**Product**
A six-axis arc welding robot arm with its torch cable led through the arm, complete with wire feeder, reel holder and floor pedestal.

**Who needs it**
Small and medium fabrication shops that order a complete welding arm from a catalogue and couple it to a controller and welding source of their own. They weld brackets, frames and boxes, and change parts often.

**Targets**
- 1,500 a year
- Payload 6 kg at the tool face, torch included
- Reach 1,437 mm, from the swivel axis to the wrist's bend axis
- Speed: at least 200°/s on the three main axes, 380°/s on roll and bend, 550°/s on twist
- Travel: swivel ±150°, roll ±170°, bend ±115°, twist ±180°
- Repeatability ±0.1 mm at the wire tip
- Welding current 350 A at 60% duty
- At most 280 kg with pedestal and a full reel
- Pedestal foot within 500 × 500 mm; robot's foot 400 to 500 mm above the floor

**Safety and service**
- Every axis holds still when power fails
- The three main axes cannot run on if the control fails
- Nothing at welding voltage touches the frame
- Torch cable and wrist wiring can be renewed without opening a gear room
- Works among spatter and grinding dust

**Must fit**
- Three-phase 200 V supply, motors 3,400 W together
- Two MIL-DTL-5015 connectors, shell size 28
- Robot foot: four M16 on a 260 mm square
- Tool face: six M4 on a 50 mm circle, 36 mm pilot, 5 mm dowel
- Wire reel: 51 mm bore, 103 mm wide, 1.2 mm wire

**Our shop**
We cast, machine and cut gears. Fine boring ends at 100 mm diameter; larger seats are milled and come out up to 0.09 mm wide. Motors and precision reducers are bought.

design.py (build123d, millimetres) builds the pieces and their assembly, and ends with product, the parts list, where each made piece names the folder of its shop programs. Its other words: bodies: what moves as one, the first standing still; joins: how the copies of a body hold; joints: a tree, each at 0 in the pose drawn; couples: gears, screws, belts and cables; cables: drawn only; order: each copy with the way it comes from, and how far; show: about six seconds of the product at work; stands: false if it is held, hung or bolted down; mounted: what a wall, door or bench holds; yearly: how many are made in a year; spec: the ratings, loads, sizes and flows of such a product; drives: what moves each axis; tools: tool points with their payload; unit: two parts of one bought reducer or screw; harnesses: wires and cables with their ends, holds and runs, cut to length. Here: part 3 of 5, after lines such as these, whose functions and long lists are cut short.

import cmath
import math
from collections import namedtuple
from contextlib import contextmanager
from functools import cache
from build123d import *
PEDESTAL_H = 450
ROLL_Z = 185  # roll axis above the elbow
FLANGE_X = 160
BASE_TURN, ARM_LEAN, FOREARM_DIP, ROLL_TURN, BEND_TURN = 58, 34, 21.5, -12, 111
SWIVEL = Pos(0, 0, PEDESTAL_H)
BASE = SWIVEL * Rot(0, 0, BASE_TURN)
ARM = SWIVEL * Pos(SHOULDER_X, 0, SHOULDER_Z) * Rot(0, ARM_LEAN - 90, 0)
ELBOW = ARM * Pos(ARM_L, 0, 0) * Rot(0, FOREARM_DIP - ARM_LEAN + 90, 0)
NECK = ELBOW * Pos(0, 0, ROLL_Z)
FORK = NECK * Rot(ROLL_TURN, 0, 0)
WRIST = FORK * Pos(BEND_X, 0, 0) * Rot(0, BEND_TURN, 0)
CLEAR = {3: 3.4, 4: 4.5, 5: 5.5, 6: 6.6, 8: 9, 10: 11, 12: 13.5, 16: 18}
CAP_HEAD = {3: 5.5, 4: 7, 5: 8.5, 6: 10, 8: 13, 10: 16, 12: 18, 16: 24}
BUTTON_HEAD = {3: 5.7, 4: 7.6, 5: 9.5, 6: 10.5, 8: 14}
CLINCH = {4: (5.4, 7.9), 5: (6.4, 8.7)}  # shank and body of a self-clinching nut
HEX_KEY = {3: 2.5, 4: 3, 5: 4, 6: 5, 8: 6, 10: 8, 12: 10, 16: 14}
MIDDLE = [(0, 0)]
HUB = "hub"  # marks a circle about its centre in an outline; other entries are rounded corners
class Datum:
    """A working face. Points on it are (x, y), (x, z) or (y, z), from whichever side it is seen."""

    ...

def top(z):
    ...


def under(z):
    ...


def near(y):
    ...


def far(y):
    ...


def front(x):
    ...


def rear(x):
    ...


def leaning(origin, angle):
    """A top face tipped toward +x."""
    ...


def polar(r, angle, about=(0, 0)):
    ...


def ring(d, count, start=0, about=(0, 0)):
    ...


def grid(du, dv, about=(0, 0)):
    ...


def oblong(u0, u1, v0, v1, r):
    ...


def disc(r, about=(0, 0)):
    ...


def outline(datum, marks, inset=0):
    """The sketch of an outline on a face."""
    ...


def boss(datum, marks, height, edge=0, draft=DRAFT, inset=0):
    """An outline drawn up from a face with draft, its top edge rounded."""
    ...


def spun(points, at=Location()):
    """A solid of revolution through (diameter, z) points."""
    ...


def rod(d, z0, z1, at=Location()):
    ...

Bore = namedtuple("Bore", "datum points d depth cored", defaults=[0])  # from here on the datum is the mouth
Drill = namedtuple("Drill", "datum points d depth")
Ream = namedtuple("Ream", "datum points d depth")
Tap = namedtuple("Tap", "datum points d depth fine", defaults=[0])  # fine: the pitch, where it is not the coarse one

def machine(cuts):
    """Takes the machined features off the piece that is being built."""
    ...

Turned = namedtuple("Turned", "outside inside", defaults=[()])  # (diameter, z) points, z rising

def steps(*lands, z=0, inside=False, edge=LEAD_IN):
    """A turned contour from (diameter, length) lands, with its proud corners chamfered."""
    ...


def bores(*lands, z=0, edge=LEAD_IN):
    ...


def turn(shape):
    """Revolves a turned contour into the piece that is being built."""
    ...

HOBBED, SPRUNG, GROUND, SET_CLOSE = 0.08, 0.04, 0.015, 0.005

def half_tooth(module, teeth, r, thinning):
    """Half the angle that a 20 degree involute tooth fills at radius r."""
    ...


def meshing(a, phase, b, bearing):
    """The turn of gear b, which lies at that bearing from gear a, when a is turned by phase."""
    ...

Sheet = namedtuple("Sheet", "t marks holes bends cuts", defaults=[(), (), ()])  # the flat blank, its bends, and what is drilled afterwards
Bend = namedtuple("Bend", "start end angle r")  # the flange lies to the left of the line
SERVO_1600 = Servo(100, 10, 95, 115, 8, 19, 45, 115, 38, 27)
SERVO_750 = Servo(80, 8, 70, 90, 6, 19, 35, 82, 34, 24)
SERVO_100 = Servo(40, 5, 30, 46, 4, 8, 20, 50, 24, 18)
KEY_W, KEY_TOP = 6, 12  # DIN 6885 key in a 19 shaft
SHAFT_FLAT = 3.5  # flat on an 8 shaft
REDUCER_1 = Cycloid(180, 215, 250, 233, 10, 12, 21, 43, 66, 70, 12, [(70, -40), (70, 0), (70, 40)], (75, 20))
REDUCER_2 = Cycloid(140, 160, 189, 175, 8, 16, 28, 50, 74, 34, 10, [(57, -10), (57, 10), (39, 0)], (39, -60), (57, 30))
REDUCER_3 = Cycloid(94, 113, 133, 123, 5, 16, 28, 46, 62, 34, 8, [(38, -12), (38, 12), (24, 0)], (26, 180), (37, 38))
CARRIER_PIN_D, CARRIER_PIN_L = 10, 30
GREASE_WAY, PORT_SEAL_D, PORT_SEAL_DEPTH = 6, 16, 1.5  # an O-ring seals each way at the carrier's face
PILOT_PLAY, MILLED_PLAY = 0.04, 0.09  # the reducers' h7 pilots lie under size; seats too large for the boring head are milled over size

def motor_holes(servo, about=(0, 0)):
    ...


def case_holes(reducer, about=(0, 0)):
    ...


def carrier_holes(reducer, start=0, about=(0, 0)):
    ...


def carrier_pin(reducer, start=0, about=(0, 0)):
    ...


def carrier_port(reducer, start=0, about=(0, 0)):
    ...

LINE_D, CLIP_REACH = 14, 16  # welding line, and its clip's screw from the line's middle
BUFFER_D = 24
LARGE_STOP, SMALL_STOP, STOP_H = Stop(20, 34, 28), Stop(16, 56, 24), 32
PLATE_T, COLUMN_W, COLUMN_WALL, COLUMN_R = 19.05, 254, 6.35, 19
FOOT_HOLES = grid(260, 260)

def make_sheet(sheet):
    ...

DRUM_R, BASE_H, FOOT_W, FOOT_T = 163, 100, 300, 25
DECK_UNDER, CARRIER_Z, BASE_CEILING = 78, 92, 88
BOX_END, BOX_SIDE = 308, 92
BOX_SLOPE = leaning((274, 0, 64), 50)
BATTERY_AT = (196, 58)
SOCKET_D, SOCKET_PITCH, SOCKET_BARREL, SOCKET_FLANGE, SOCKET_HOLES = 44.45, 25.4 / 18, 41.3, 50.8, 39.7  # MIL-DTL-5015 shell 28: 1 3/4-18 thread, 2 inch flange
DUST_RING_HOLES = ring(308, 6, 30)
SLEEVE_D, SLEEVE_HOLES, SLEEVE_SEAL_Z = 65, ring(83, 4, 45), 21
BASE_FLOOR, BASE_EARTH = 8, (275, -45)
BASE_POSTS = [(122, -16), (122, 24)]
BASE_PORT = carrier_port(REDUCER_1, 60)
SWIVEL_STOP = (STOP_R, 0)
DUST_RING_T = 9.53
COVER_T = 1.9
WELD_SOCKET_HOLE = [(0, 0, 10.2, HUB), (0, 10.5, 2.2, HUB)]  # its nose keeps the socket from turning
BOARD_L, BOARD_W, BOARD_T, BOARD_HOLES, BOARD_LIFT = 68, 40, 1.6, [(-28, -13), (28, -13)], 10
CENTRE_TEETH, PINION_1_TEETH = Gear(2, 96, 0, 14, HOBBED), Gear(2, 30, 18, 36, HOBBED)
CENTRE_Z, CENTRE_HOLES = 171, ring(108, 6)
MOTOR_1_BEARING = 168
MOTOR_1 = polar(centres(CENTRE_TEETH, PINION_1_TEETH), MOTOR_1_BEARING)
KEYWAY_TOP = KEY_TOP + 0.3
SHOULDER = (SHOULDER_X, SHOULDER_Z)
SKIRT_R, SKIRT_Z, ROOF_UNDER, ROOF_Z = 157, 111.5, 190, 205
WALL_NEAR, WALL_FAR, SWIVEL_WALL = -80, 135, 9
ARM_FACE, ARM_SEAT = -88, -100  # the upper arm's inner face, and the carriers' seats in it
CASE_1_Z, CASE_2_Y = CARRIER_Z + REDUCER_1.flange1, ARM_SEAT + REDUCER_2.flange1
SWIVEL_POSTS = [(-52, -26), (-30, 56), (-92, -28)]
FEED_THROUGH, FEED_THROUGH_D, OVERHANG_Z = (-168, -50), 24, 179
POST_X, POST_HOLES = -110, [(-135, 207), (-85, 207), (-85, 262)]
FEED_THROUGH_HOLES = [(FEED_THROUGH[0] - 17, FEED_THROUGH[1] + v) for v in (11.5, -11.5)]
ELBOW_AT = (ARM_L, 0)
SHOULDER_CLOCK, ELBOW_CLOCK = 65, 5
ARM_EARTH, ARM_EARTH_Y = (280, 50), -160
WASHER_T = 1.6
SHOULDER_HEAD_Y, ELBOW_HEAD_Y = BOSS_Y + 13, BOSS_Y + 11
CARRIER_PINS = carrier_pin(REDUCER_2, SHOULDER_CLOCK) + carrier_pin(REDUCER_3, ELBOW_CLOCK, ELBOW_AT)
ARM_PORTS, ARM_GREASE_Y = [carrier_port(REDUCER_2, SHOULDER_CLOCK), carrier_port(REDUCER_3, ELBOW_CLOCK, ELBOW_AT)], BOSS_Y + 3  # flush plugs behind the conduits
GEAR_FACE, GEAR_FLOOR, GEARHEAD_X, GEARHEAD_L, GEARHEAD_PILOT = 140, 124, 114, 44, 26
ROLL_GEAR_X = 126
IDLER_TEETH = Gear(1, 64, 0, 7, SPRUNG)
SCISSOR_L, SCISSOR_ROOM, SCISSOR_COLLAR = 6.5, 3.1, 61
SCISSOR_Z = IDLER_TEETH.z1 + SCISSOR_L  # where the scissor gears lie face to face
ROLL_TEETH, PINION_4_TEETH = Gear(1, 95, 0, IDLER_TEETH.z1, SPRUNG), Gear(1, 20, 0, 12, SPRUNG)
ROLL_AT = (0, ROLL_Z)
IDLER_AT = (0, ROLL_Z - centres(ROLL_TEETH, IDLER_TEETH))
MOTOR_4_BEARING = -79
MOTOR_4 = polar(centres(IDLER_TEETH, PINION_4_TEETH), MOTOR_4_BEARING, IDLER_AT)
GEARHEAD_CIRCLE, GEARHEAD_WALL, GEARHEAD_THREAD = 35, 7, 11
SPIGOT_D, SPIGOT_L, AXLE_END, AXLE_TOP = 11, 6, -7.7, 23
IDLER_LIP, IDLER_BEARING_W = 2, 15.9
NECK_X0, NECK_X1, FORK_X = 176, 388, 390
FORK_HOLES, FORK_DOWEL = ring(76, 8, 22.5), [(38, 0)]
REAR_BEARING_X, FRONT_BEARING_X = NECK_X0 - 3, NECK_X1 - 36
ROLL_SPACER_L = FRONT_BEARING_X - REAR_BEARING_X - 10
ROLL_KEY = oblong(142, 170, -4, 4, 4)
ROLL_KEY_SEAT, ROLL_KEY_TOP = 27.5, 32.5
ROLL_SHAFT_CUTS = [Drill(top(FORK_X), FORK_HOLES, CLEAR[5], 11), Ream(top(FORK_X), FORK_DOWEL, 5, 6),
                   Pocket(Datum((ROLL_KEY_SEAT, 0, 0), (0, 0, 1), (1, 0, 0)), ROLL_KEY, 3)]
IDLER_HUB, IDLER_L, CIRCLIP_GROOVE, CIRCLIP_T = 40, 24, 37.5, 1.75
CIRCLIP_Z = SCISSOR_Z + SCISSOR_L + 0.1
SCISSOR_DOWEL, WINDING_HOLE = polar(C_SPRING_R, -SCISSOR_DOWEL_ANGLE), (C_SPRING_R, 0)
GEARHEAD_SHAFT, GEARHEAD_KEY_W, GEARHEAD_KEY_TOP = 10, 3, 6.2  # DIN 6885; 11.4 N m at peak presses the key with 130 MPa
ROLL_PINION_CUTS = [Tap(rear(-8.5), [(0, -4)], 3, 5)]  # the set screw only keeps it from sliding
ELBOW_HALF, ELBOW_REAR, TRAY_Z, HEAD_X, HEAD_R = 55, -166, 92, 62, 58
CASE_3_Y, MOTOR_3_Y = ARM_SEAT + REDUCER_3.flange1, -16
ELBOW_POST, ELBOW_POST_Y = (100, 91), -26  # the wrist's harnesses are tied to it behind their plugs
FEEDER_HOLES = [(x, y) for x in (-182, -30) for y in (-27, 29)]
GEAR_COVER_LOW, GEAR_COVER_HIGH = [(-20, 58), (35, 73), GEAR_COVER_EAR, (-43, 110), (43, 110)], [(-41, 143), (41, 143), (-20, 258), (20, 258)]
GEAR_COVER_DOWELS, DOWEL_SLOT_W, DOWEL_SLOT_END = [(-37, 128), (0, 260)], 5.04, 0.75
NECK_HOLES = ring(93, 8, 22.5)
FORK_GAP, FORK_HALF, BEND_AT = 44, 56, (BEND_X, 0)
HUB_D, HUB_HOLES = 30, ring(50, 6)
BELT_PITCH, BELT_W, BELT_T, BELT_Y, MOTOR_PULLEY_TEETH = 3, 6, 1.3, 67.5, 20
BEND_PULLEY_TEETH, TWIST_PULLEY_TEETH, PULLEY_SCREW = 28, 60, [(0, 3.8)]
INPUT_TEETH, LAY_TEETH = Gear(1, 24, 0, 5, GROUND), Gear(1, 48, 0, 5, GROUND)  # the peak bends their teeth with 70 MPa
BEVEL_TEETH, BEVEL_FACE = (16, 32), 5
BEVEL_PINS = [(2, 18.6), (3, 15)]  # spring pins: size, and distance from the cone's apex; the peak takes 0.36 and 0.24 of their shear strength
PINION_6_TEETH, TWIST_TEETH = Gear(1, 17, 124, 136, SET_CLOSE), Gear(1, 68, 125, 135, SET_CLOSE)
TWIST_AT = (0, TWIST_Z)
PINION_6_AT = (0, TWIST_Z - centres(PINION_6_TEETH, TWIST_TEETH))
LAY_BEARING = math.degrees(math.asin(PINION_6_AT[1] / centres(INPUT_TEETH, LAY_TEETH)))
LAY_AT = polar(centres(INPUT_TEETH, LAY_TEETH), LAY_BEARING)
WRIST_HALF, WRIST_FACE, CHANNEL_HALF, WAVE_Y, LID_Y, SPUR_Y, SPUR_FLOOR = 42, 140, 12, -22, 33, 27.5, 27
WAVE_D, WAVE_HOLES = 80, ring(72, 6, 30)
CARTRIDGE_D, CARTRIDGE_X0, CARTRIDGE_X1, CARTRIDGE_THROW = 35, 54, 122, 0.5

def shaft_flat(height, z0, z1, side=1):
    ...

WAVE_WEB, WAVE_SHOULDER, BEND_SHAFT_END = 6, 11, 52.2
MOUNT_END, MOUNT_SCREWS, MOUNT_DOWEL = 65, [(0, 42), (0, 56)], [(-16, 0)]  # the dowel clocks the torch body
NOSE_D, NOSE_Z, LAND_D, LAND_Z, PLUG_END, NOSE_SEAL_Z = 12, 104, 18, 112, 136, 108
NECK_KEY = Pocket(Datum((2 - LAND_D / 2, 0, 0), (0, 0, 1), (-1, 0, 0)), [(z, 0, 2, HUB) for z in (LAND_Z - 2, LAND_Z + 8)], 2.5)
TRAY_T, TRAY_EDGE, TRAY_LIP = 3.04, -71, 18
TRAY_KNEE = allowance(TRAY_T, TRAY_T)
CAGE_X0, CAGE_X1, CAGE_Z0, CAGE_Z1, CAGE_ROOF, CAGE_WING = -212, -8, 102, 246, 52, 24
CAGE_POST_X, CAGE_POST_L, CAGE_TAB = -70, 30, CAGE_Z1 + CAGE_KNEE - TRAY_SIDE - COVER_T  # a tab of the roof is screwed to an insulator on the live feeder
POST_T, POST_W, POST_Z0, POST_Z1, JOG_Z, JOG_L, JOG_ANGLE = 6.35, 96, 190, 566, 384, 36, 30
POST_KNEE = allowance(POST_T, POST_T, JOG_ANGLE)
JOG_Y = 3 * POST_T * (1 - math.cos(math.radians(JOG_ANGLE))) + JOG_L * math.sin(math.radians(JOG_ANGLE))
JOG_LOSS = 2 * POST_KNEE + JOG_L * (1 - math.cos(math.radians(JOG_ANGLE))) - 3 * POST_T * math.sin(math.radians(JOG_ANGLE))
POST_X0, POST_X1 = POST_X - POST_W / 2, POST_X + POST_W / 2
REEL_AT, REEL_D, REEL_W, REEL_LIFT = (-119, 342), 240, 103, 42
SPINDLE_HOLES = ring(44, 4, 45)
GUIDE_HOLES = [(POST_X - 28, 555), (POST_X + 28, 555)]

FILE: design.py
REEL_POST = Sheet(POST_T, oblong(POST_X0, POST_X1, POST_Z0, POST_Z1 + JOG_LOSS, 5),
                  [disc(CLEAR[8] / 2, p) for p in POST_HOLES + [(REEL_AT[0] + u, REEL_AT[1] + v) for u, v in SPINDLE_HOLES]] + [disc(CLEAR[6] / 2, (x, z + JOG_LOSS)) for x, z in GUIDE_HOLES],
                  [Bend((POST_X0, z), (POST_X1, z), angle, POST_T) for z, angle in ((JOG_Z + 1.5 * POST_KNEE + JOG_L, JOG_ANGLE), (JOG_Z + POST_KNEE / 2, -JOG_ANGLE))])
GUIDE_Y, GUIDE_Z, GUIDE_END, COUPLING_AT = WALL_FAR + POST_T + JOG_Y, 572, 14, (-27, 238)
GUIDE_ROOT = GUIDE_Y + 2 * TRAY_T - TRAY_KNEE / 2
GUIDE_ARM = Sheet(TRAY_T, [(POST_X0, GUIDE_ROOT - 24, 3), (GUIDE_END, GUIDE_ROOT - 24, 3), (GUIDE_END, 262, 8), (-66, 262, 8), (-90, 196, 10), (POST_X0, 196, 5)], [disc(6.3, COUPLING_AT)],
                  [Bend((GUIDE_END, GUIDE_ROOT), (POST_X0, GUIDE_ROOT), -90, TRAY_T)], [Drill(near(GUIDE_Y), [(x, z - GUIDE_Z + TRAY_T) for x, z in GUIDE_HOLES], CLEAR[6], 4)])
SPINDLE_END, CAP_PIN, FELT_FITTED = REEL_LIFT + REEL_W - 4, [(16, 0)], 2.2  # the nut sets the brake, also on a reel 3 narrower; the pin keeps the cap still
REEL_SPINDLE = Turned(steps((68, REEL_LIFT), (50, SPINDLE_END - REEL_LIFT)))
REEL_SPINDLE_CUTS = [Tap(under(0), SPINDLE_HOLES, 8, 17), Tap(top(SPINDLE_END), MIDDLE, 10, 21), Ream(top(SPINDLE_END), CAP_PIN, 5, 8)]
REEL_CAP = Turned(steps((74, 8), edge=1), bores((CLEAR[10], 8)))
REEL_CAP_CUTS = [Drill(top(8), CAP_PIN, 5.5, 9)]
REEL_BRAKE = Sheet(3, disc(37), [disc(25.5)])  # felt, squeezed by the cap so that the reel doesn't overrun
CONDUIT_COUPLING = Turned([(33, 0), (35, 1), (35, 66), (24, 72), (24, 79), (22, 80)], [(5, 0), (5, 80)])
CONDUIT_COUPLING_CUTS = [Tap(under(0), MIDDLE, 12, 18), Drill(top(80), MIDDLE, 11, 25), Tap(front(17.5), [(0, 60)], 5, 14)]
COUPLING_GRIP, COUPLING_GRIP_L = [(*p, 5) for p in ring(35.2, 8, 22.5)], 46  # eight facets for the fingers


def make_reel_post():
    return make_sheet(REEL_POST)


def make_guide_arm():
    return make_sheet(GUIDE_ARM)


def make_reel_brake():
    return make_sheet(REEL_BRAKE)


def make_reel_spindle():
    with BuildPart() as part:
        turn(REEL_SPINDLE)
        machine(REEL_SPINDLE_CUTS)
    return part.part


def make_reel_cap():
    with BuildPart() as part:
        turn(REEL_CAP)
        machine(REEL_CAP_CUTS)
    return part.part


def make_conduit_coupling():
    with BuildPart() as part:
        turn(CONDUIT_COUPLING)
        extrude(outline(top(0), disc(20)) - outline(top(0), COUPLING_GRIP), COUPLING_GRIP_L, mode=Mode.SUBTRACT)
        machine(CONDUIT_COUPLING_CUTS)
    return part.part


# ---------------------------------------------------------------- standard parts and bought units
def make_spun(points):
    with BuildPart() as part:
        add(spun(points))
    return part.part


def make_ring(bore, outside, width):
    with BuildPart() as part:
        turn(Turned([(outside, 0), (outside, width)], [(bore, 0), (bore, width)]))
    return part.part


def make_socketed(points, across, depth):
    with BuildPart() as part:
        add(spun(points))
        with BuildSketch(Plane.XY.offset(points[-1][1])):
            RegularPolygon(across / 2, 6, major_radius=False)
        extrude(amount=-depth, mode=Mode.SUBTRACT)
    return part.part


def shank(d, length):
    return [(0, -length), (d - 0.8, -length), (d, 0.4 - length), (d, 0)]


def make_cap_screw(d, length):
    return make_socketed([*shank(d, length), (CAP_HEAD[d], 0), (CAP_HEAD[d], 0.9 * d), (0.9 * CAP_HEAD[d], d), (0, d)], HEX_KEY[d], 0.55 * d)


def make_button_screw(d, length):
    head = BUTTON_HEAD[d]
    return make_socketed([*shank(d, length), (head, 0), (head, 0.08 * d), (0.85 * head, 0.3 * d), (0.5 * head, 0.55 * d), (0, 0.55 * d)], 0.6 * d, 0.3 * d)


def make_flat_screw(d, length):
    return make_socketed([*shank(d, length)[:-1], (d, -0.62 * d), (2.24 * d, 0), (0, 0)], 0.6 * d, 0.38 * d)


def make_set_screw(d, length):
    return make_socketed([*shank(d, length), (0, 0)], d / 2, 0.39 * length)


def make_dowel(d, length):
    with BuildPart() as part:
        turn(Turned(steps((d, length), edge=d / 10)))
    return part.part


def make_spring_pin(d, length):
    """Slotted, and drawn sprung a little wider than its hole."""
    with BuildPart() as part:
        turn(Turned(steps((d + 0.16, length), edge=0.2), [(0.6 * d + 0.16, 0), (0.6 * d + 0.16, length)]))
        Box(d, 0.3 * d, 2 * length, align=(Align.MIN, Align.CENTER, Align.CENTER), mode=Mode.SUBTRACT)
    return part.part


BEARINGS = {"686": (6, 13, 5), "626": (6, 19, 6), "688": (8, 16, 5), "698": (8, 19, 6), "3201": (12, 32, IDLER_BEARING_W), "6806": (30, 42, 7), "6812": (60, 78, 10), "6816": (80, 100, 10), "RA6008": (60, 76, 8)}


def make_inner_ring(code):
    bore, outside, width = BEARINGS[code]
    return make_ring(bore, bore + 0.32 * (outside - bore), width)


def make_outer_ring(code):
    bore, outside, width = BEARINGS[code]
    return make_ring(bore + 0.32 * (outside - bore) + 0.1, outside, width)


def make_lip_seal(shaft, outside, width):
    mid = (shaft + outside) / 2
    return make_spun([(outside, 0), (outside, width), (mid + 1, width), (mid + 1, 1.5), (mid - 1, 1.5), (shaft + 2, width - 0.5), (shaft - 0.2, width - 1.2), (shaft + 1, 0)])

def make_circlip():
    with BuildPart() as part:
        with BuildSketch():
            with Locations((-0.9, 0)):
                Circle(22.3)
            with Locations((22, 4), (22, -4)):
                Circle(2.8)
                Circle(1.25, mode=Mode.SUBTRACT)
            Circle(CIRCLIP_GROOVE / 2, mode=Mode.SUBTRACT)
            Rectangle(30, 3, align=(Align.MIN, Align.CENTER), mode=Mode.SUBTRACT)
        extrude(amount=CIRCLIP_T)
    return part.part


def make_o_ring(bore, cord):
    with BuildPart() as part:
        Torus((bore + cord) / 2, cord / 2)
    return part.part


def servo_section(servo):
    """Square, with its corners cut back to let the screws and their driver by."""
    w, c = servo.flange / 2, (servo.circle - CAP_HEAD[servo.screw] - 1.5) / math.sqrt(2) - servo.flange / 2
    return [(*p, 1) for p in ((-c, -w), (c, -w), (w, -c), (w, c), (c, w), (-c, w), (-w, c), (-w, -c))]


def make_stator(servo):
    with BuildPart() as part:
        extrude(outline(top(0), oblong(-servo.flange / 2, servo.flange / 2, -servo.flange / 2, servo.flange / 2, servo.flange / 12)), -servo.plate)
        extrude(outline(top(0), servo_section(servo)), -servo.stator)
        add(rod(servo.pilot, 0, 2.5))
        add([rod(servo.flange / 2 + 1, -servo.stator, -servo.plate - 5), rod(servo.shaft * 1.25 + 0.1, -servo.stator, 3)], mode=Mode.SUBTRACT)
        machine([Bore(top(0), motor_holes(servo), CLEAR[servo.screw], servo.plate)])
    return part.part


def make_rotor(servo):
    with BuildPart() as part:
        add([rod(servo.shaft, -servo.stator - servo.brake - 8, servo.reach), rod(servo.shaft * 1.25, -servo.stator, 4 if servo.shaft > 8 else 2),
             rod(servo.flange / 2, 4 - servo.stator, -servo.plate - 6)])
        if servo.shaft > 8:
            extrude(outline(front(0), oblong(-KEY_W / 2, KEY_W / 2, 8, servo.reach - 3, KEY_W / 2)), KEY_TOP)
            machine([Tap(top(servo.reach), MIDDLE, 5, 14)])
        else:
            machine([shaft_flat(SHAFT_FLAT, 3, servo.reach + 3)])
    return part.part


def servo_socket(servo, signal):
    """The mouth of the power or the encoder socket; small motors have theirs side by side, facing the flange."""
    if servo.flange > 40:
        return front(servo.flange / 2 + (-6 if signal else 10)).at(0, -servo.stator - (servo.brake + 11 if signal else servo.brake / 2))
    return top(-servo.stator - (servo.brake if signal else 8)).at(servo.flange / 2 + 4.5, 6.5 if signal else -7.5, turn=90)


def add_socket(at, w, h, depth):
    add(Solid.make_box(w + 2.4, h + 2.4, depth + 3).moved(at * Pos(-w / 2 - 1.2, -h / 2 - 1.2, -depth - 3)))
    add(Solid.make_box(w + 0.4, h + 0.4, depth + 0.2).moved(at * Pos(-w / 2 - 0.2, -h / 2 - 0.2, -depth - 0.2)), mode=Mode.SUBTRACT)


def make_brake(servo):
    with BuildPart() as part:
        extrude(outline(top(-servo.stator), servo_section(servo)), -servo.brake)
        add(rod(servo.shaft + 0.1, -servo.stator - servo.brake, 0), mode=Mode.SUBTRACT)
        add_socket(servo_socket(servo, False), *((13.8, 9.6, 9) if servo.flange > 40 else (9.9, 6.9, 6)))
    return part.part


def make_encoder(servo):
    z = -servo.stator - servo.brake
    with BuildPart() as part:
        add(boss(under(z), disc(servo.flange / 2 - 10 if servo.flange > 40 else 18), servo.encoder, 3))
        if servo.flange == 40:
            add(boss(under(z), oblong(10, 22, 2, 12, 1), 6, draft=0))
        add(rod(servo.shaft + 0.5, z - 9, z), mode=Mode.SUBTRACT)
        add_socket(servo_socket(servo, True), 10, 4.2, 3)
    return part.part


O_RING_LIFT = 6  # a cord of 2 in a groove 1.6 deep


def make_reducer_case(unit):
    groove = unit.flange1 + O_RING_LIFT
    with BuildPart() as part:
        turn(Turned(steps((unit.pilot - 1, unit.flange0 - 14), (unit.flange, unit.flange1 - unit.flange0), (unit.pilot - PILOT_PLAY, unit.length - unit.flange1 - 2), z=14), bores((unit.carrier + 0.1, unit.length - 16), z=14)))
        add(make_ring(unit.pilot - 3.2, unit.pilot + 2, 2.7).moved(Pos(0, 0, groove - 1.35)), mode=Mode.SUBTRACT)
        machine([Bore(top(unit.flange1), case_holes(unit), CLEAR[unit.screw], unit.flange1 - unit.flange0)])
    return part.part


def make_reducer_carrier(unit):
    with BuildPart() as part:
        inside = bores((unit.bore, unit.length - 14), (90.1, 14)) if unit is REDUCER_1 else [(0, 0), (0, 25), (unit.bore, 25), (unit.bore, unit.length)]
        turn(Turned(steps((unit.carrier - PILOT_PLAY, unit.length)), inside))
        machine([Bore(under(0), carrier_holes(unit), unit.out_screw, 2.2 * unit.out_screw), Bore(under(0), [(u, -v) for u, v in carrier_pin(unit)], CARRIER_PIN_D, CARRIER_PIN_L / 2)])
        u, v = carrier_port(unit)
        machine([Bore(under(0), [(u, v if unit is REDUCER_1 else -v)], 8, unit.length)])
    return part.part


def make_centre_input():
    with BuildPart() as part:
        turn(Turned(steps((90, 15), (120, 11), (78, 4), z=-26), bores((70, 30), z=-26)))
        machine([Bore(top(0), CENTRE_HOLES, 6, 11)])
    return part.part


def make_input_gear(servo):
    with BuildPart() as part:
        turn(Turned(steps((32, servo.reach), (18, 12), z=4), [(servo.shaft, 4), (servo.shaft, servo.reach + 1), (CLEAR[5], servo.reach + 1), (CLEAR[5], servo.reach + 16)]))
        add(Solid.make_box(KEYWAY_TOP, KEY_W, servo.reach + 1, Plane((0, -KEY_W / 2, 0))), mode=Mode.SUBTRACT)
    return part.part


def make_gearhead_case():
    with BuildPart() as part:
        extrude(outline(top(0), oblong(-20, 20, -20, 20, 3)), -GEARHEAD_L)
        turn(Turned(steps((GEARHEAD_PILOT - 0.01, 4), z=-1)))
        add([rod(12.1, -GEARHEAD_L, 3), rod(26.1, -22, -12), rod(SERVO_100.pilot, -GEARHEAD_L, 3 - GEARHEAD_L)], mode=Mode.SUBTRACT)
        machine([Bore(top(0), ring(GEARHEAD_CIRCLE, 4, 45), 4, GEARHEAD_THREAD), Bore(under(-GEARHEAD_L), motor_holes(SERVO_100), 4, 9)])
    return part.part


def make_gearhead_output():
    with BuildPart() as part:
        turn(Turned(steps((10, 1.5), (26, 9.8), (12, 16.1), (GEARHEAD_SHAFT, 20), z=-23.4, edge=0.2)))
        extrude(outline(front(0), oblong(-GEARHEAD_KEY_W / 2, GEARHEAD_KEY_W / 2, 5, 23, GEARHEAD_KEY_W / 2)), GEARHEAD_KEY_TOP)
    return part.part


WAVE_FLANGE, WAVE_L = 6, FORK_GAP + WAVE_Y


def make_wave_case():
    with BuildPart() as part:
        turn(Turned(steps((WAVE_D, WAVE_FLANGE), (65.5, 12)), [(0, 0), (0, 1.5), (41, 1.5), (41, 5), (59.1, 5), (59.1, WAVE_FLANGE + 12)]))
        machine([Bore(top(WAVE_FLANGE), WAVE_HOLES, CLEAR[3], WAVE_FLANGE)])
    return part.part


def make_wave_ring():
    with BuildPart() as part:
        turn(Turned(steps((59, WAVE_L - 5.1), z=5.1), bores((41, 6), (HUB_D, WAVE_L - 11.1), z=5.1)))
        machine([Bore(top(WAVE_L), HUB_HOLES, 4, 11)])
    return part.part


def make_wave_generator():
    """Ordered with a blind, flatted bore and a tapped web."""
    with BuildPart() as part:
        turn(Turned(steps((40, 8), (14, WAVE_SHOULDER - 10), z=2, edge=0.3), [(3, 2), (3, WAVE_WEB), (8, WAVE_WEB), (8, WAVE_SHOULDER - 0.3), (8.6, WAVE_SHOULDER)]))
        add(Solid.make_box(2, 6, 4.4, Plane((SHAFT_FLAT, -3, WAVE_WEB))))
    return part.part


def belt_seat(teeth):
    """Radius at which the belt's back lies on a pulley."""
    return teeth * BELT_PITCH / math.tau - 0.38


def make_motor_pulley():
    with BuildPart() as part:
        turn(Turned(steps((17, 5.5), (23, 1), (2 * belt_seat(MOTOR_PULLEY_TEETH), 8), (23, 1), edge=0.2), bores((8, 15.5), edge=0.2)))
        add([rod(1.8, 6.5, 14.5, Pos(*p)) for p in ring(2 * belt_seat(MOTOR_PULLEY_TEETH) - 0.6, MOTOR_PULLEY_TEETH)], mode=Mode.SUBTRACT)
        machine([Bore(front(8.5), [(0, 2.8)], 3, 6)])
    return part.part


def make_pulley(teeth):
    with BuildPart() as part:
        turn(Turned(steps((10.5, 1), (18, 5.5), (2 * belt_seat(teeth), 8.5), edge=0.2), bores((8.02, 15), edge=0.2)))
        add([rod(1.8, 6.5, 16, Pos(*p)) for p in ring(2 * belt_seat(teeth) - 0.6, teeth)], mode=Mode.SUBTRACT)
        machine([Bore(side(9), PULLEY_SCREW, 3, 6) for side in (front, far)])
    return part.part


def make_belt(motor, teeth):
    loop = [(*motor, belt_seat(MOTOR_PULLEY_TEETH), HUB), (*BEND_AT, belt_seat(teeth), HUB)]
    with BuildPart() as part:
        extrude(outline(near(0), loop, -BELT_T), BELT_W)
        extrude(outline(near(0), loop), BELT_W, mode=Mode.SUBTRACT)
    return part.part


BEVEL_BACK = {BEVEL_TEETH[0]: SPUR_FLOOR - 6, BEVEL_TEETH[1]: CARTRIDGE_X0 - LAY_AT[0]}  # from the cone's apex


def make_bevel(teeth, mate, bore):
    """Straight bevel gear, module 1, its apex at the origin."""
    cone, slant = math.atan2(teeth, mate), math.hypot(teeth, mate) / 2
    spur, toe, back = teeth / math.cos(cone), 1 - BEVEL_FACE / slant, BEVEL_BACK[teeth]
    root = (teeth - 2.5 * math.cos(cone), mate / 2 + 1.25 * math.sin(cone))
    flank = [(teeth / 2 + h * math.cos(cone), (spur / 2 + h) * half_tooth(1, spur, spur / 2 + h, GROUND), mate / 2 - h * math.sin(cone)) for h in (-1.5, -0.5, 0, 0.5, 0.95)]
    heel = [Vector(x, -y, z) * 0.999 for x, y, z in flank] + [Vector(p) * 0.999 for p in flank[::-1]]
    with BuildPart() as part:
        add(spun([(bore, root[1] * toe - 0.1), (root[0] * toe, root[1] * toe - 0.1), root, (13.4, root[1]), (13.4, back - 0.4), (bore + 3, back - 0.4), (bore + 3, back), (bore, back)]))
        tooth = Solid.make_loft([Wire.make_polygon(heel), Wire.make_polygon([p * toe for p in heel])], ruled=True)
        add([tooth.moved(Rot(0, 0, 360 * k / teeth)) for k in range(teeth)])
        pin, z = BEVEL_PINS[BEVEL_TEETH.index(teeth)]
        machine([Bore(front(6.7), [(0, z)], pin, 14)])
    return part.part


def make_roll_key():
    with BuildPart() as part:
        extrude(outline(ROLL_SHAFT_CUTS[-1].datum, ROLL_KEY), ROLL_KEY_TOP - ROLL_KEY_SEAT)
    return part.part


NUT_LOCKS = [Datum((*polar(40, angle), 5.5), (0, 0, 1), (*polar(1, angle), 0)) for angle in (45, 225)]


def make_lock_nut():
    with BuildPart() as part:
        turn(Turned(steps((80, 11), edge=1.5), bores((60, 11))))
        with PolarLocations(40, 4):
            Box(6, 7, 30, mode=Mode.SUBTRACT)
        machine([Bore(lock, MIDDLE, 5, 11) for lock in NUT_LOCKS])
    return part.part


def make_hexagonal(points, across, z0, z1):
    with BuildPart() as part:
        add(spun(points))
        with BuildSketch(Plane.XY.offset(z0)):
            RegularPolygon(across / 2, 6, major_radius=False)
            if points[0][0]:
                Circle(points[0][0] / 2, mode=Mode.SUBTRACT)
        extrude(amount=z1 - z0)
    return part.part


def make_tie_post(length):
    return make_hexagonal([*shank(5, 6), (0, 0)], 8, 0, length)


def make_cage_post():
    """Standoff insulator: stud and bush are moulded in, 12 apart."""
    with BuildPart() as part:
        add(make_hexagonal([*shank(5, 6), (15, 0), (15, CAGE_POST_L), (0, CAGE_POST_L)], 17, 8, CAGE_POST_L - 8))
        machine([Bore(top(CAGE_POST_L), MIDDLE, 5, 10)])
    return part.part


def make_clinch_nut(d):
    shank_d, body = CLINCH[d]
    return make_spun([(d, -0.9), (shank_d, -0.9), (shank_d, 0), (body, 0), (body, 2), (d, 2)])


def make_board_spacer():
    return make_hexagonal([(3, 0), (5, 0), (5, BOARD_LIFT), (3, BOARD_LIFT)], 5.5, 0, BOARD_LIFT)


def make_gland():
    return make_hexagonal([(7.5, -8), (12, -8), (12, 0), (15, 0), (15, 14), (10, 19), (7.5, 19)], 16, 0, 5)


def make_gas_union():
    return make_hexagonal([(4, -14), (12, -14), (12, 0), (14, 0), (14, 18), (4, 18)], 17, 0, 5)


def make_panel_nut(d, across, height):
    return make_hexagonal([(d, 0), (d + 2, 0), (d + 2, height), (d, height)], across, 0, height)


def make_weld_socket():
    with BuildPart() as part:
        add(spun([(0, -22), (18, -22), (18, -12), (20, -12), (20, 0), (32, 0), (30, 16), (22, 18), (20, 34), (0, 34)]))
        extrude(outline(top(0), WELD_SOCKET_HOLE, 0.15), -1.6)
    return part.part


def make_breather():
    return make_spun([*shank(8, 8), (12, 0), (12, 10), (16, 12), (16, 30), (12, 34), (0, 34)])


def make_buffer(height):
    return make_spun([*shank(8, 12), (BUFFER_D, 0), (BUFFER_D, height - 2), (BUFFER_D - 4, height), (0, height)])


def make_stop_sleeve(stop):
    bore = stop.d - 0.6  # stretched on by 3%
    return make_spun([(bore, 0), (stop.sleeve, 0), (stop.sleeve, STOP_H - 2), (stop.sleeve - 4, STOP_H), (bore, STOP_H)])


def make_eye_bolt():
    with BuildPart() as part:
        add(spun([*shank(10, 17), (25, 0), (25, 3), (14, 9), (0, 9)]))
        with Locations((0, 0, 24)):
            Torus(17.5, 5, rotation=(90, 0, 0))
    return part.part


def make_line_clip(holes):
    half = 7 + holes[0][0]
    with BuildPart() as part:
        extrude(outline(top(0), oblong(-half, half, -6, CLIP_REACH, 3)), 1.6)
        add(rod(LINE_D + 4, -7, 7, front(0).at(CLIP_REACH, LINE_D / 2 + 2.2)))
        add(rod(LINE_D, -8, 8, front(0).at(CLIP_REACH, LINE_D / 2 + 2.2)), mode=Mode.SUBTRACT)
        machine([Bore(top(1.6), holes, CLEAR[5], 1.6)])
    return part.part


def make_base_socket():
    with BuildPart() as part:
        with BuildSketch():
            RectangleRounded(SOCKET_FLANGE, SOCKET_FLANGE, 5)
        extrude(amount=3)
        add([rod(SOCKET_BARREL, -14, 0), rod(SOCKET_D, 0, 22)])
        machine([Bore(top(3), grid(SOCKET_HOLES, SOCKET_HOLES), 3.7, 3)])
    return part.part


PLUG_H = 44
PLUG_TAIL = leaning((0, 0, PLUG_H), 116)
PLUG_L = 120


def make_base_plug():
    with BuildPart() as part:
        add(spun([(0, 9), (50, 9), (50, 27), (38, 28), (38, PLUG_H), (0, PLUG_H)]))
        with Locations((0, 0, PLUG_H)):
            Sphere(20.5)
        add(spun([(0, 0), (38, 0), (38, 40), (44, 42), (44, 70), (38, 72), (38, 84), (42, 86), (42, 108), (28, PLUG_L), (0, PLUG_L)], PLUG_TAIL.at()))
        add(rod(SOCKET_D, 0, 22), mode=Mode.SUBTRACT)
    return part.part


FEED_THROUGH_PATH = [(*FEED_THROUGH, OVERHANG_Z - 4), (*FEED_THROUGH, 152), (-140, -108, 152), (-100, -142, 156)]
FEED_THROUGH_TOP = OVERHANG_Z + 24


def make_feed_through():
    with BuildPart() as part:
        with BuildLine() as path:
            FilletPolyline(*FEED_THROUGH_PATH, radius=18)
        with BuildSketch(Plane(FEED_THROUGH_PATH[0])):
            Circle(14)
        sweep(path=path.wire())
        extrude(outline(top(OVERHANG_Z - 4), [(*FEED_THROUGH, 15, HUB), *((*hole, 5.5, HUB) for hole in FEED_THROUGH_HOLES)]), 4)
        add([rod(d, OVERHANG_Z, z, Pos(*FEED_THROUGH)) for d, z in ((FEED_THROUGH_D - 0.2, OVERHANG_Z + 8), (19.8, FEED_THROUGH_TOP))])
        machine([Bore(under(OVERHANG_Z - 4), FEED_THROUGH_HOLES, CLEAR[4], 4)])
    return part.part


FEEDER_Z, FEEDER_TOP = TRAY_Z + TRAY_T, CAGE_Z1 + COVER_T - CAGE_POST_L
FEEDER_KNOBS, FEED_ROLLS, OUTLET_X0, OUTLET_X1, OUTLET_STUD = [(-130, 0, 218), (-8, 0, 212)], grid(42, 20, (-63, ROLL_Z)), 4, 48, 14
FEEDER_BACK, WIRE_WAY = -204, 1.8  # the welding wire has one bore through feeder, outlet, torch body and liner
FEEDER_SOCKETS = [under(140).at(-192, y) for y in (-12, 12)]
FOOT_TOP, FOOT_BRIDGE = FEEDER_Z + 14, (-36, 2)
VALVE_X, VALVE_OUT, OUTLET_GAS, SWITCH_SOCKET = 30, far(22).at(11, 150), far(14).at(40, ROLL_Z + 3), under(ROLL_Z - 16).at(41, -7)


def make_feeder_foot():
    with BuildPart() as part:
        add(boss(top(FEEDER_Z), oblong(-190, -22, -33, 35, 5), 5, draft=0))
        add(boss(top(FEEDER_Z), oblong(-170, -40, -28, -6, 3), FOOT_TOP - FEEDER_Z, draft=0))
        with Locations((*FOOT_BRIDGE, FEEDER_Z + 6)):  # tie bridge
            Box(10, 4, 6)
            Box(5, 4, 2, mode=Mode.SUBTRACT)
        machine([Bore(top(FEEDER_Z + 5), FEEDER_HOLES, CLEAR[5], 5)])
    return part.part


def make_gas_valve():
    return boss(front(OUTLET_X0), oblong(-12, 22, 143, ROLL_Z - 17, 5), VALVE_X - OUTLET_X0, 1, 0)


def make_wire_feeder():
    with BuildPart() as part:
        add(boss(near(24), [(-166, FOOT_TOP, 1), (-44, FOOT_TOP, 1), (-44, 132, 6), (4, 138, 6), (4, 212, 6), (-166, 212, 6)], 14, draft=0))
        add(boss(near(20), oblong(FEEDER_BACK, -150, 146, 214, 16), 40, 4, 0))
        add(boss(near(12), oblong(-20, 4, 144, 212, 4), 26, 2, 0))
        add(boss(near(12), oblong(-142, -22, 206, FEEDER_TOP, 4), 22, 2, 0))
        add(boss(far(22), disc(36, (-92, 168)), 92, 6, 0))
        add([spun([(0, -2), (8, -2), (8, 16), (20, 18), (22, 36), (14, 43), (0, 44)], Pos(knob)) for knob in FEEDER_KNOBS])
        for at in FEEDER_SOCKETS:
            add_socket(at, 9.9, 6.9, 6)
        machine([Bore(near(10), FEED_ROLLS, 6, 11), Bore(front(OUTLET_X0), [ROLL_AT], 12, 15), Bore(top(FEEDER_TOP), [(CAGE_POST_X, 0)], 5, 8),
                 Bore(rear(FEEDER_BACK), [ROLL_AT], WIRE_WAY, OUTLET_X0 - FEEDER_BACK)])
    return part.part


def make_feed_roll():
    return make_spun([*shank(6, 10), (10, 0), (10, 4), (19.6, 4), (19.6, 9.4), (18, 10), (19.6, 10.6), (19.6, 16), (10, 16), (10, 21), (0, 21)])


def make_feeder_outlet():
    with BuildPart() as part:
        add(boss(front(OUTLET_X0), oblong(-14, 14, ROLL_Z - 16, ROLL_Z + 11, 3), OUTLET_X1 - OUTLET_X0, 1, 0))
        add(rod(12, -OUTLET_STUD, 0, front(OUTLET_X0).at(*ROLL_AT)))
        add_socket(SWITCH_SOCKET, 3.9, 6.9, 6)
        machine([Bore(front(OUTLET_X1), [ROLL_AT], WIRE_WAY, OUTLET_X1 - OUTLET_X0 + OUTLET_STUD)])
    return part.part


BODY_Z, BODY_FLAT, LINER_D, LINER_Z = 34, 12, 4.2, 95
CLAMP_FACE, CLAMP_SCREW = far(6), [(12, 123)]


def make_torch_body():
    with BuildPart() as part:
        add(spun([(4, BODY_Z), (25.96, BODY_Z), (25.96, MOUNT_END), (46, MOUNT_END), (46, 92), (32, 102), (32, PLUG_END - 2), (LAND_D + 1, PLUG_END - 2), (LAND_D, PLUG_END - 2.5), (LAND_D, LAND_Z),
                  (NOSE_D + 1, LAND_Z), (NOSE_D, LAND_Z - 1.5), (NOSE_D, NOSE_Z - 2), (0, NOSE_Z - 2), (0, 92), (11, 92), (11, 86), (4, 86)]))
        extrude(outline(NECK_KEY.datum.up(0.2), NECK_KEY.marks, 0.01), NECK_KEY.height)
        with Locations((0, 0, LAND_Z + 1)):  # the clamp's slit, and the cut that frees its jaws
            Box(20, 1, 30, align=(Align.MIN, Align.CENTER, Align.MIN), mode=Mode.SUBTRACT)
            Box(20, 40, 1, align=(Align.MIN, Align.CENTER, Align.MIN), mode=Mode.SUBTRACT)
        machine([Bore(CLAMP_FACE.up(10), CLAMP_SCREW, 7.5, 10), Bore(CLAMP_FACE, CLAMP_SCREW, CLEAR[4], 6), Bore(far(0), CLAMP_SCREW, 4, 16),
                 shaft_flat(BODY_FLAT, 37, 61), Bore(under(MOUNT_END), MOUNT_DOWEL, 3.02, 5),
                 Bore(top(NOSE_Z - 2), MIDDLE, LINER_D, NOSE_Z - 2 - LINER_Z), Bore(top(LINER_Z), MIDDLE, WIRE_WAY, LINER_Z - BODY_Z), Bore(top(NOSE_Z - 2), ring(8, 3), 2.5, 11)])
    return part.part


def make_reel():
    return make_spun([(51, 0), (REEL_D, 0), (REEL_D, 5), (REEL_D - 8, 6), (150, 6), (150, REEL_W - 6), (REEL_D - 8, REEL_W - 6), (REEL_D, REEL_W - 5), (REEL_D, REEL_W), (51, REEL_W)])


STEM_L = 28  # keeps the live wire off the guide arm


def make_straightener_stem():
    return make_spun([(8, -STEM_L), (20, -STEM_L), (20, 0), (12, 0), (12, 17), (3, 17), (3, 14 - STEM_L), (8, 14 - STEM_L)])


def make_straightener():
    with BuildPart() as part:
        add(boss(far(4), oblong(-22, 24, -68, -33, 3), 10, draft=0))
        add([rod(18, -5, 6, near(0).at(x, z)) for x, z in ((-9.8, -42), (9.8, -51), (-9.8, -61))])
        add(rod(12, 22, 40, front(0).at(9, -51)))
        add([rod(20, -34, -STEM_L), rod(8, -STEM_L, 12 - STEM_L)])
        add(rod(3, -35, 18), mode=Mode.SUBTRACT)
    return part.part


# ---------------------------------------------------------------- where each copy goes, in the order of assembly
PLACES, BODIES, JOINS, ORDER = {}, {"ground": []}, [], [[]]


def point(at):
    return [round(v, 3) for v in at.position]


def way(at, local=(0, 0, 1)):
    return [round(v, 6) for v in (at * Pos(*local)).position - at.position]


def place(piece, body, *places):
    names = [f"{piece}-{len(PLACES.get(piece, ())) + k + 1}" for k in range(len(places))]
    PLACES.setdefault(piece, []).extend(places)
    BODIES.setdefault(body, []).extend(names)
    return names


def step(names, side, travel):
    ORDER[-1].append({"put": names, "from": side, "travel": travel} if ORDER[-1] else {"put": names})


def fit(piece, body, at, travel=40, side=(0, 0, 1), **joins):
    """Places one copy, which comes from that side of its own frame, and joins it."""
    name, = place(piece, body, at)
    step([name], way(at, side), travel)
    JOINS.extend([name, other, kind] for kind, other in joins.items())
    return name


def unit(parts, side, travel):
    """The parts of one bought unit go in together."""
    names = [place(*part)[0] for part in parts]
    step(names, side, travel)
    return names


def screws(kind, d, length, body, frame, datum, points, room=4):
    step(place(f"{kind} screw M{d}x{length}", body, *[frame * datum.at(*p) for p in points]), way(frame * datum.at()), length + room)


def washers(d, body, frame, datum, points):
    step(place(f"Hardened washer M{d}", body, *[frame * datum.at(*p) for p in points]), way(frame * datum.at()), 30)


def bearing(code, at, inner, outer, side=1, travel=30, seated="glue"):
    """inner, outer: the body that each ring turns with, and the copy that it sits on."""
    names = unit([(f"Bearing {code} inner ring", inner[0], at), (f"Bearing {code} outer ring", outer[0], at)], way(at, (0, 0, side)), travel)
    JOINS.extend([[names[0], inner[1], "press"], [names[1], outer[1], seated]])


def stop(size, body, at, seat):
    pin = fit(f"{size} stop pin", body, at, 60, glue=seat)  # retaining compound, so that it can be drawn
    fit(f"{size} stop sleeve", body, at, press=pin)


def scissor_gear(name, at, side):
    with group(f"{name} scissor gear", side, 20):
        gear = fit("Scissor gear", "roll idler", at)
        fit("Dowel 5x8", "roll idler", at * top(SCISSOR_L - 8).at(*SCISSOR_DOWEL), press=gear)


def servo_motor(watts, at, body, rotor, phase=0, travel=60):
    return unit([(f"Motor {watts} W {part}", body, at) for part in ("stator", "brake", "encoder")] + [(f"Motor {watts} W rotor", rotor, at * Rot(0, 0, phase))], way(at, (0, 0, -1)), travel)


@contextmanager
def group(name, side=None, travel=None, path=None):
    ORDER.append([])
    yield
    built = ORDER.pop()
    ORDER[-1] += [{"group": name, "steps": built}, {"put": ["@" + name], **({"path": path} if path else {"from": side, "travel": travel})}]


# Screws and studs go in with medium thread locker, which also seals those that reach a grease room; the earth screws and the torch's threads stay dry
# Motor and gearbox flanges, gear cover, neck, wrist lid, hubs and bearing cap are laid on anaerobic flange sealant
# "glue" on a bearing's outer ring is retaining compound in an H7 seat. Most k5 journals, the lip seals and the m6 dowels are drawn without their interference
LUG_T = 0.9  # ring terminal under an earth screw
UP, DOWN, BELOW = [0, 0, 1], [0, 0, -1], (0, 0, -1)
fit("Floor plate", "ground", BASE * Pos(0, 0, -PEDESTAL_H))
fit("Column", "ground", BASE * Pos(0, 0, PLATE_T - PEDESTAL_H), weld="Floor plate-1")  # MAG fillet welds; the robot's foot is shimmed if the plate draws
fit("Top plate", "ground", BASE * Pos(0, 0, -PLATE_T), weld="Column-1")

REDUCER_1_AT = SWIVEL * Pos(0, 0, CARRIER_Z)
MOTOR_1_AT = SWIVEL * under(ROOF_Z).at(*MOTOR_1)
PINION_1_PHASE = -meshing(CENTRE_TEETH, 0, PINION_1_TEETH, MOTOR_1_BEARING)
SERVICE_AT, BATTERY_COVER_AT = BASE * BOX_SLOPE.at(), BASE * near(-BOX_SIDE).at(*BATTERY_AT)
BOARD_AT = BASE * far(BOARD_LIFT - BOX_SIDE).at(*BATTERY_AT)
with group("base and swivel", UP, 60):
    fit("Base", "ground", BASE)
    fit("Dust ring", "ground", BASE * Pos(0, 0, BASE_H))
    screws("Flat", 5, 16, "ground", BASE, top(BASE_H + DUST_RING_T - 0.1), DUST_RING_HOLES)
    fit("O-ring 12x2", "ground", BASE * top(CARRIER_Z - PORT_SEAL_DEPTH / 2).at(*BASE_PORT))
    with group("swivel", UP, 140):
        fit("Swivel body", "swivel", SWIVEL)
        fit("Lip seal 65x85x10", "swivel", SWIVEL * under(ROOF_UNDER + 22).at(), 130, press="Swivel body-1")
        with group("swivel reducer", DOWN, 120):
            unit([("Swivel reducer case", "swivel", REDUCER_1_AT), ("Swivel reducer carrier", "ground", BASE * top(CARRIER_Z).at(turn=60)), ("Swivel reducer input", "centre gear", SWIVEL * Pos(0, 0, CENTRE_Z))], UP, 0)
            fit("O-ring 212x2", "swivel", SWIVEL * Pos(0, 0, CASE_1_Z + O_RING_LIFT))
            fit("Centre gear", "centre gear", SWIVEL * Pos(0, 0, CENTRE_Z))
            screws("Cap", 6, 16, "centre gear", SWIVEL, top(CENTRE_Z + 7.5), CENTRE_HOLES)
            bearing("6816", SWIVEL * Pos(0, 0, ROOF_UNDER), ("centre gear", "Centre gear-1"), ("swivel", "Swivel body-1"))  # pressed by its inner ring, with a split anvil under the gear
        screws("Cap", 10, 40, "swivel", REDUCER_1_AT, under(REDUCER_1.flange0), case_holes(REDUCER_1))
    screws("Cap", 12, 35, "ground", BASE, under(DECK_UNDER), carrier_holes(REDUCER_1, 60))
    with group("sleeve", DOWN, 230):
        fit("Cable sleeve", "ground", BASE * Pos(0, 0, DECK_UNDER))
        fit("O-ring 67x2", "ground", BASE * Pos(0, 0, DECK_UNDER + SLEEVE_SEAL_Z), 125)
    screws("Cap", 5, 12, "ground", BASE, under(DECK_UNDER - 5), SLEEVE_HOLES)
    step(place("Tie post 80", "ground", *[BASE * under(BASE_CEILING).at(*p) for p in BASE_POSTS]), DOWN, 100)
for hole in FOOT_HOLES:
    for piece, z in (("Washer M16", FOOT_T), ("Cap screw M16x45", FOOT_T + 3)):
        ORDER[-1].append({"put": place(piece, "ground", BASE * top(z).at(*hole)), "path": [[0, 0, 48], way(BASE, (*hole, 0))]})
stop("Large", "ground", BASE * top(BASE_H).at(*SWIVEL_STOP), "Base-1")
fit("Earth screw", "ground", BASE * top(BASE_FLOOR + LUG_T).at(*BASE_EARTH), 70)
with group("swivel motor", UP, 220):
    servo_motor(750, MOTOR_1_AT, "swivel", "swivel rotor", PINION_1_PHASE)
    fit("Swivel pinion", "swivel rotor", MOTOR_1_AT * Rot(0, 0, PINION_1_PHASE))
    fit("End washer", "swivel rotor", MOTOR_1_AT * Pos(0, 0, PINION_1_TEETH.z1))
    screws("Cap", 5, 12, "swivel rotor", MOTOR_1_AT, top(PINION_1_TEETH.z1 + 2), MIDDLE)
screws("Cap", 6, 16, "swivel", MOTOR_1_AT, under(-SERVO_750.plate), motor_holes(SERVO_750))
step(place("Tie post 80", "swivel", *[SWIVEL * top(ROOF_Z).at(*p) for p in SWIVEL_POSTS]), UP, 200)
fit("Feed-through", "swivel", SWIVEL, 30, BELOW)
screws("Cap", 4, 10, "swivel", SWIVEL, under(OVERHANG_Z - 4), FEED_THROUGH_HOLES)

REDUCER_2_AT, MOTOR_2_AT = SWIVEL * far(ARM_SEAT).at(*SHOULDER), SWIVEL * near(0).at(*SHOULDER, turn=180)
with group("shoulder reducer", way(SWIVEL, (0, -1, 0)), 100):
    unit([("Shoulder reducer case", "swivel", REDUCER_2_AT), ("Shoulder reducer carrier", "upper arm", ARM * far(ARM_SEAT).at(turn=SHOULDER_CLOCK))], UP, 0)
    fit("Dowel 10x30", "upper arm", ARM * near(ARM_SEAT + CARRIER_PIN_L / 2).at(*CARRIER_PINS[0]), press="Shoulder reducer carrier-1")  # the carrier's back lies on the anvil
    fit("O-ring 157x2", "swivel", REDUCER_2_AT * Pos(0, 0, REDUCER_2.flange1 + O_RING_LIFT), 60)
screws("Cap", 8, 35, "swivel", REDUCER_2_AT, under(REDUCER_2.flange0), case_holes(REDUCER_2))
with group("shoulder motor", way(MOTOR_2_AT, BELOW), 220):
    servo_motor(1600, MOTOR_2_AT, "swivel", "shoulder rotor")
    fit("Shoulder input gear", "shoulder rotor", MOTOR_2_AT, 50)
    screws("Cap", 5, 25, "shoulder rotor", MOTOR_2_AT, top(SERVO_1600.reach + 16), MIDDLE)
screws("Cap", 8, 20, "swivel", MOTOR_2_AT, under(-SERVO_1600.plate), motor_holes(SERVO_1600))
with group("upper arm", way(ARM, (0, -1, 0)), 40):
    fit("Upper arm", "upper arm", ARM)
    for port in ARM_PORTS:
        fit("O-ring 12x2", "upper arm", ARM * far(ARM_SEAT - PORT_SEAL_DEPTH / 2).at(*port))  # stuck in with grease
fit("Earth screw", "upper arm", ARM * far(ARM_EARTH_Y + LUG_T).at(*ARM_EARTH), 85)
washers(10, "upper arm", ARM, near(SHOULDER_HEAD_Y + WASHER_T), carrier_holes(REDUCER_2, SHOULDER_CLOCK))
screws("Cap", 10, 40, "upper arm", ARM, near(SHOULDER_HEAD_Y), carrier_holes(REDUCER_2, SHOULDER_CLOCK))

REDUCER_3_AT, MOTOR_3_AT = ELBOW * far(ARM_SEAT).at(), ELBOW * near(MOTOR_3_Y).at(turn=180)
ROLL_GEAR_AT = FORK * front(ROLL_GEAR_X).at()
LOCK_NUT_AT = ROLL_GEAR_AT * Pos(0, 0, -11)

IDLER_PHASE = meshing(ROLL_TEETH, ROLL_TURN, IDLER_TEETH, -90)
PINION_4_PHASE = meshing(IDLER_TEETH, IDLER_PHASE, PINION_4_TEETH, MOTOR_4_BEARING)
GEARHEAD_AT, ROLL_PINION_AT = ELBOW * front(GEARHEAD_X).at(*MOTOR_4), ELBOW * front(ROLL_GEAR_X).at(*MOTOR_4, turn=PINION_4_PHASE)
MOTOR_4_AT, ROLL_IDLER_AT = GEARHEAD_AT * Pos(0, 0, -GEARHEAD_L), ELBOW * front(ROLL_GEAR_X).at(*IDLER_AT, turn=IDLER_PHASE)
IDLER_AXLE_AT, SCISSOR_AT = ELBOW * front(ROLL_GEAR_X).at(*IDLER_AT), ROLL_IDLER_AT * Pos(0, 0, SCISSOR_Z)
with group("elbow", way(ELBOW, (0, 1, 0)), 40):
    fit("Elbow housing", "elbow", ELBOW)
    with group("roll motor", path=[way(ELBOW, move) for move in ((-28.5, 0, 0), (0, 0, -17), (0, 90, 0))]):
        unit([("Roll gearbox case", "elbow", GEARHEAD_AT), ("Roll gearbox output", "roll pinion", GEARHEAD_AT * Rot(0, 0, PINION_4_PHASE)),
              ("Roll gearbox input", "roll rotor", MOTOR_4_AT * Pos(0, 0, 3.2))], UP, 0)
        JOINS.append([servo_motor(100, MOTOR_4_AT, "elbow", "roll rotor")[-1], "Roll gearbox input-1", "press"])  # the gearbox's own clamp collar
        screws("Cap", 4, 12, "elbow", MOTOR_4_AT, under(-SERVO_100.plate), motor_holes(SERVO_100), 90)
        fit("Roll pinion", "roll pinion", ROLL_PINION_AT)
        screws("Set", 3, 3, "roll pinion", ROLL_PINION_AT, rear(-GEARHEAD_SHAFT / 2 - 3), ROLL_PINION_CUTS[0].points)
    screws("Cap", 4, 16, "elbow", GEARHEAD_AT, top(GEARHEAD_WALL), ring(GEARHEAD_CIRCLE, 4, 45))
    fit("Tie post 80", "elbow", ELBOW * far(ELBOW_POST_Y).at(*ELBOW_POST), 90)
    with group("elbow reducer", way(ELBOW, (0, -1, 0)), 90):
        unit([("Elbow reducer case", "elbow", REDUCER_3_AT), ("Elbow reducer carrier", "upper arm", ARM * far(ARM_SEAT).at(*ELBOW_AT, turn=ELBOW_CLOCK))], UP, 0)
        fit("Dowel 10x30", "upper arm", ARM * near(ARM_SEAT + CARRIER_PIN_L / 2).at(*CARRIER_PINS[1]), press="Elbow reducer carrier-1")
        fit("O-ring 110x2", "elbow", REDUCER_3_AT * Pos(0, 0, REDUCER_3.flange1 + O_RING_LIFT), 60)
    screws("Cap", 5, 30, "elbow", REDUCER_3_AT, under(REDUCER_3.flange0), case_holes(REDUCER_3))
    with group("elbow motor", way(MOTOR_3_AT, BELOW), 140):
        servo_motor(750, MOTOR_3_AT, "elbow", "elbow rotor")
        fit("Elbow input gear", "elbow rotor", MOTOR_3_AT)
        screws("Cap", 5, 25, "elbow rotor", MOTOR_3_AT, top(SERVO_750.reach + 16), MIDDLE)
    screws("Cap", 6, 20, "elbow", MOTOR_3_AT, under(-SERVO_750.plate), motor_holes(SERVO_750))
    fit("Lip seal 55x68x8", "elbow", NECK * front(GEAR_FLOOR - 22).at(), 50, press="Elbow housing-1")
    with group("idler", way(ELBOW, (1, 0, 0)), 30):
        fit("Roll idler", "roll idler", ROLL_IDLER_AT)
        scissor_gear("rear", SCISSOR_AT * Rot(180, 0, 0), way(SCISSOR_AT))
        fit("Scissor spring", "roll idler", SCISSOR_AT)
        scissor_gear("front", SCISSOR_AT, way(SCISSOR_AT))
        fit("Circlip", "roll idler", ROLL_IDLER_AT * top(CIRCLIP_Z).at(turn=180), 10, snap="Roll idler-1")
        bearing("3201", ROLL_IDLER_AT * Pos(0, 0, IDLER_LIP), ("elbow", "Idler axle-1"), ("roll idler", "Roll idler-1"), seated="press")
        fit("Idler axle", "elbow", IDLER_AXLE_AT)
        fit("Idler spacer", "elbow", IDLER_AXLE_AT * Pos(0, 0, GEAR_FLOOR - ROLL_GEAR_X), 15, BELOW)
    screws("Cap", 5, 40, "elbow", IDLER_AXLE_AT, top(AXLE_TOP), MIDDLE)
washers(8, "upper arm", ARM, near(ELBOW_HEAD_Y + WASHER_T), carrier_holes(REDUCER_3, ELBOW_CLOCK, ELBOW_AT))
screws("Cap", 8, 35, "upper arm", ARM, near(ELBOW_HEAD_Y), carrier_holes(REDUCER_3, ELBOW_CLOCK, ELBOW_AT))

ROLL_AXIS, FORWARD, BACKWARD = FORK * front(0).at(), way(FORK, (1, 0, 0)), way(FORK, (-1, 0, 0))
with group("forearm", FORWARD, 60):
    fit("Forearm fork", "forearm", FORK)
    fit("Guide bell", "forearm", ROLL_AXIS, 270, glue="Forearm fork-1")
    fit("Dowel 5x12", "forearm", ROLL_AXIS * top(FORK_X - 5).at(*FORK_DOWEL[0]), side=BELOW, press="Forearm fork-1")
    fit("Roll shaft", "forearm", ROLL_AXIS, side=BELOW)
    screws("Cap", 5, 20, "forearm", ROLL_AXIS, under(FORK_X - 10), FORK_HOLES)
    with group("neck", BACKWARD, 300):
        fit("Neck", "elbow", NECK)
        bearing("6812", NECK * front(FRONT_BEARING_X).at(), ("forearm", "Roll shaft-1"), ("elbow", "Neck-1"), travel=50)
        fit("Lip seal 65x80x8", "elbow", NECK * rear(NECK_X1 - 16).at(), side=BELOW, press="Neck-1")
    fit("Roll spacer", "forearm", ROLL_AXIS * Pos(0, 0, FRONT_BEARING_X - ROLL_SPACER_L), 270, BELOW)
    bearing("6812", NECK * front(REAR_BEARING_X).at(), ("forearm", "Roll shaft-1"), ("elbow", "Neck-1"), -1, 100)
    fit("Roll key", "forearm", ROLL_AXIS, 30, (1, 0, 0))
    fit("Gear cover", "elbow", ELBOW, 100, (-1, 0, 0))
    screws("Cap", 5, 25, "elbow", NECK, rear(GEAR_FACE + 22), NECK_HOLES)
    fit("Roll gear", "forearm", ROLL_GEAR_AT, 90, BELOW)
    fit("Lock nut", "forearm", LOCK_NUT_AT, side=BELOW)
    for lock in NUT_LOCKS:
        fit("Locking screw", "forearm", LOCK_NUT_AT * lock.at(h=-2), 14)
    for dowel in GEAR_COVER_DOWELS:
        fit("Dowel 5x12", "elbow", ELBOW * rear(GEAR_FACE + 7).at(*dowel), 15, press="Gear cover-1")
screws("Cap", 6, 16, "elbow", ELBOW, front(GEAR_FACE + 4), GEAR_COVER_LOW)
for hole in GEAR_COVER_HIGH:
    ORDER[-1].append({"put": place("Cap screw M6x30", "elbow", ELBOW * front(GEAR_FACE + 18).at(*hole)), "path": [way(ELBOW, (55, 0, 0)), way(ELBOW, (0, 4 * hole[0], 0))]})

TWIST_AXIS, TOOL = WRIST * front(0).at(*TWIST_AT), WRIST * front(FLANGE_X).at(*TWIST_AT)
PINION_6_PHASE = meshing(TWIST_TEETH, 0, PINION_6_TEETH, -90)
LAY_PHASE = 180 / BEVEL_TEETH[0] + PINION_6_PHASE * BEVEL_TEETH[1] / BEVEL_TEETH[0]
INPUT_PHASE = meshing(LAY_TEETH, LAY_PHASE, INPUT_TEETH, LAY_BEARING + 180)
PINION_6_AXIS, LAY_AXIS = WRIST * front(0).at(*PINION_6_AT, turn=PINION_6_PHASE), WRIST * far(0).at(*LAY_AT, turn=LAY_PHASE)
INPUT_AXIS, WAVE_AT, LID_AT = WRIST * far(0).at(turn=INPUT_PHASE), WRIST * near(WAVE_Y).at(), WRIST * near(LID_Y).at()
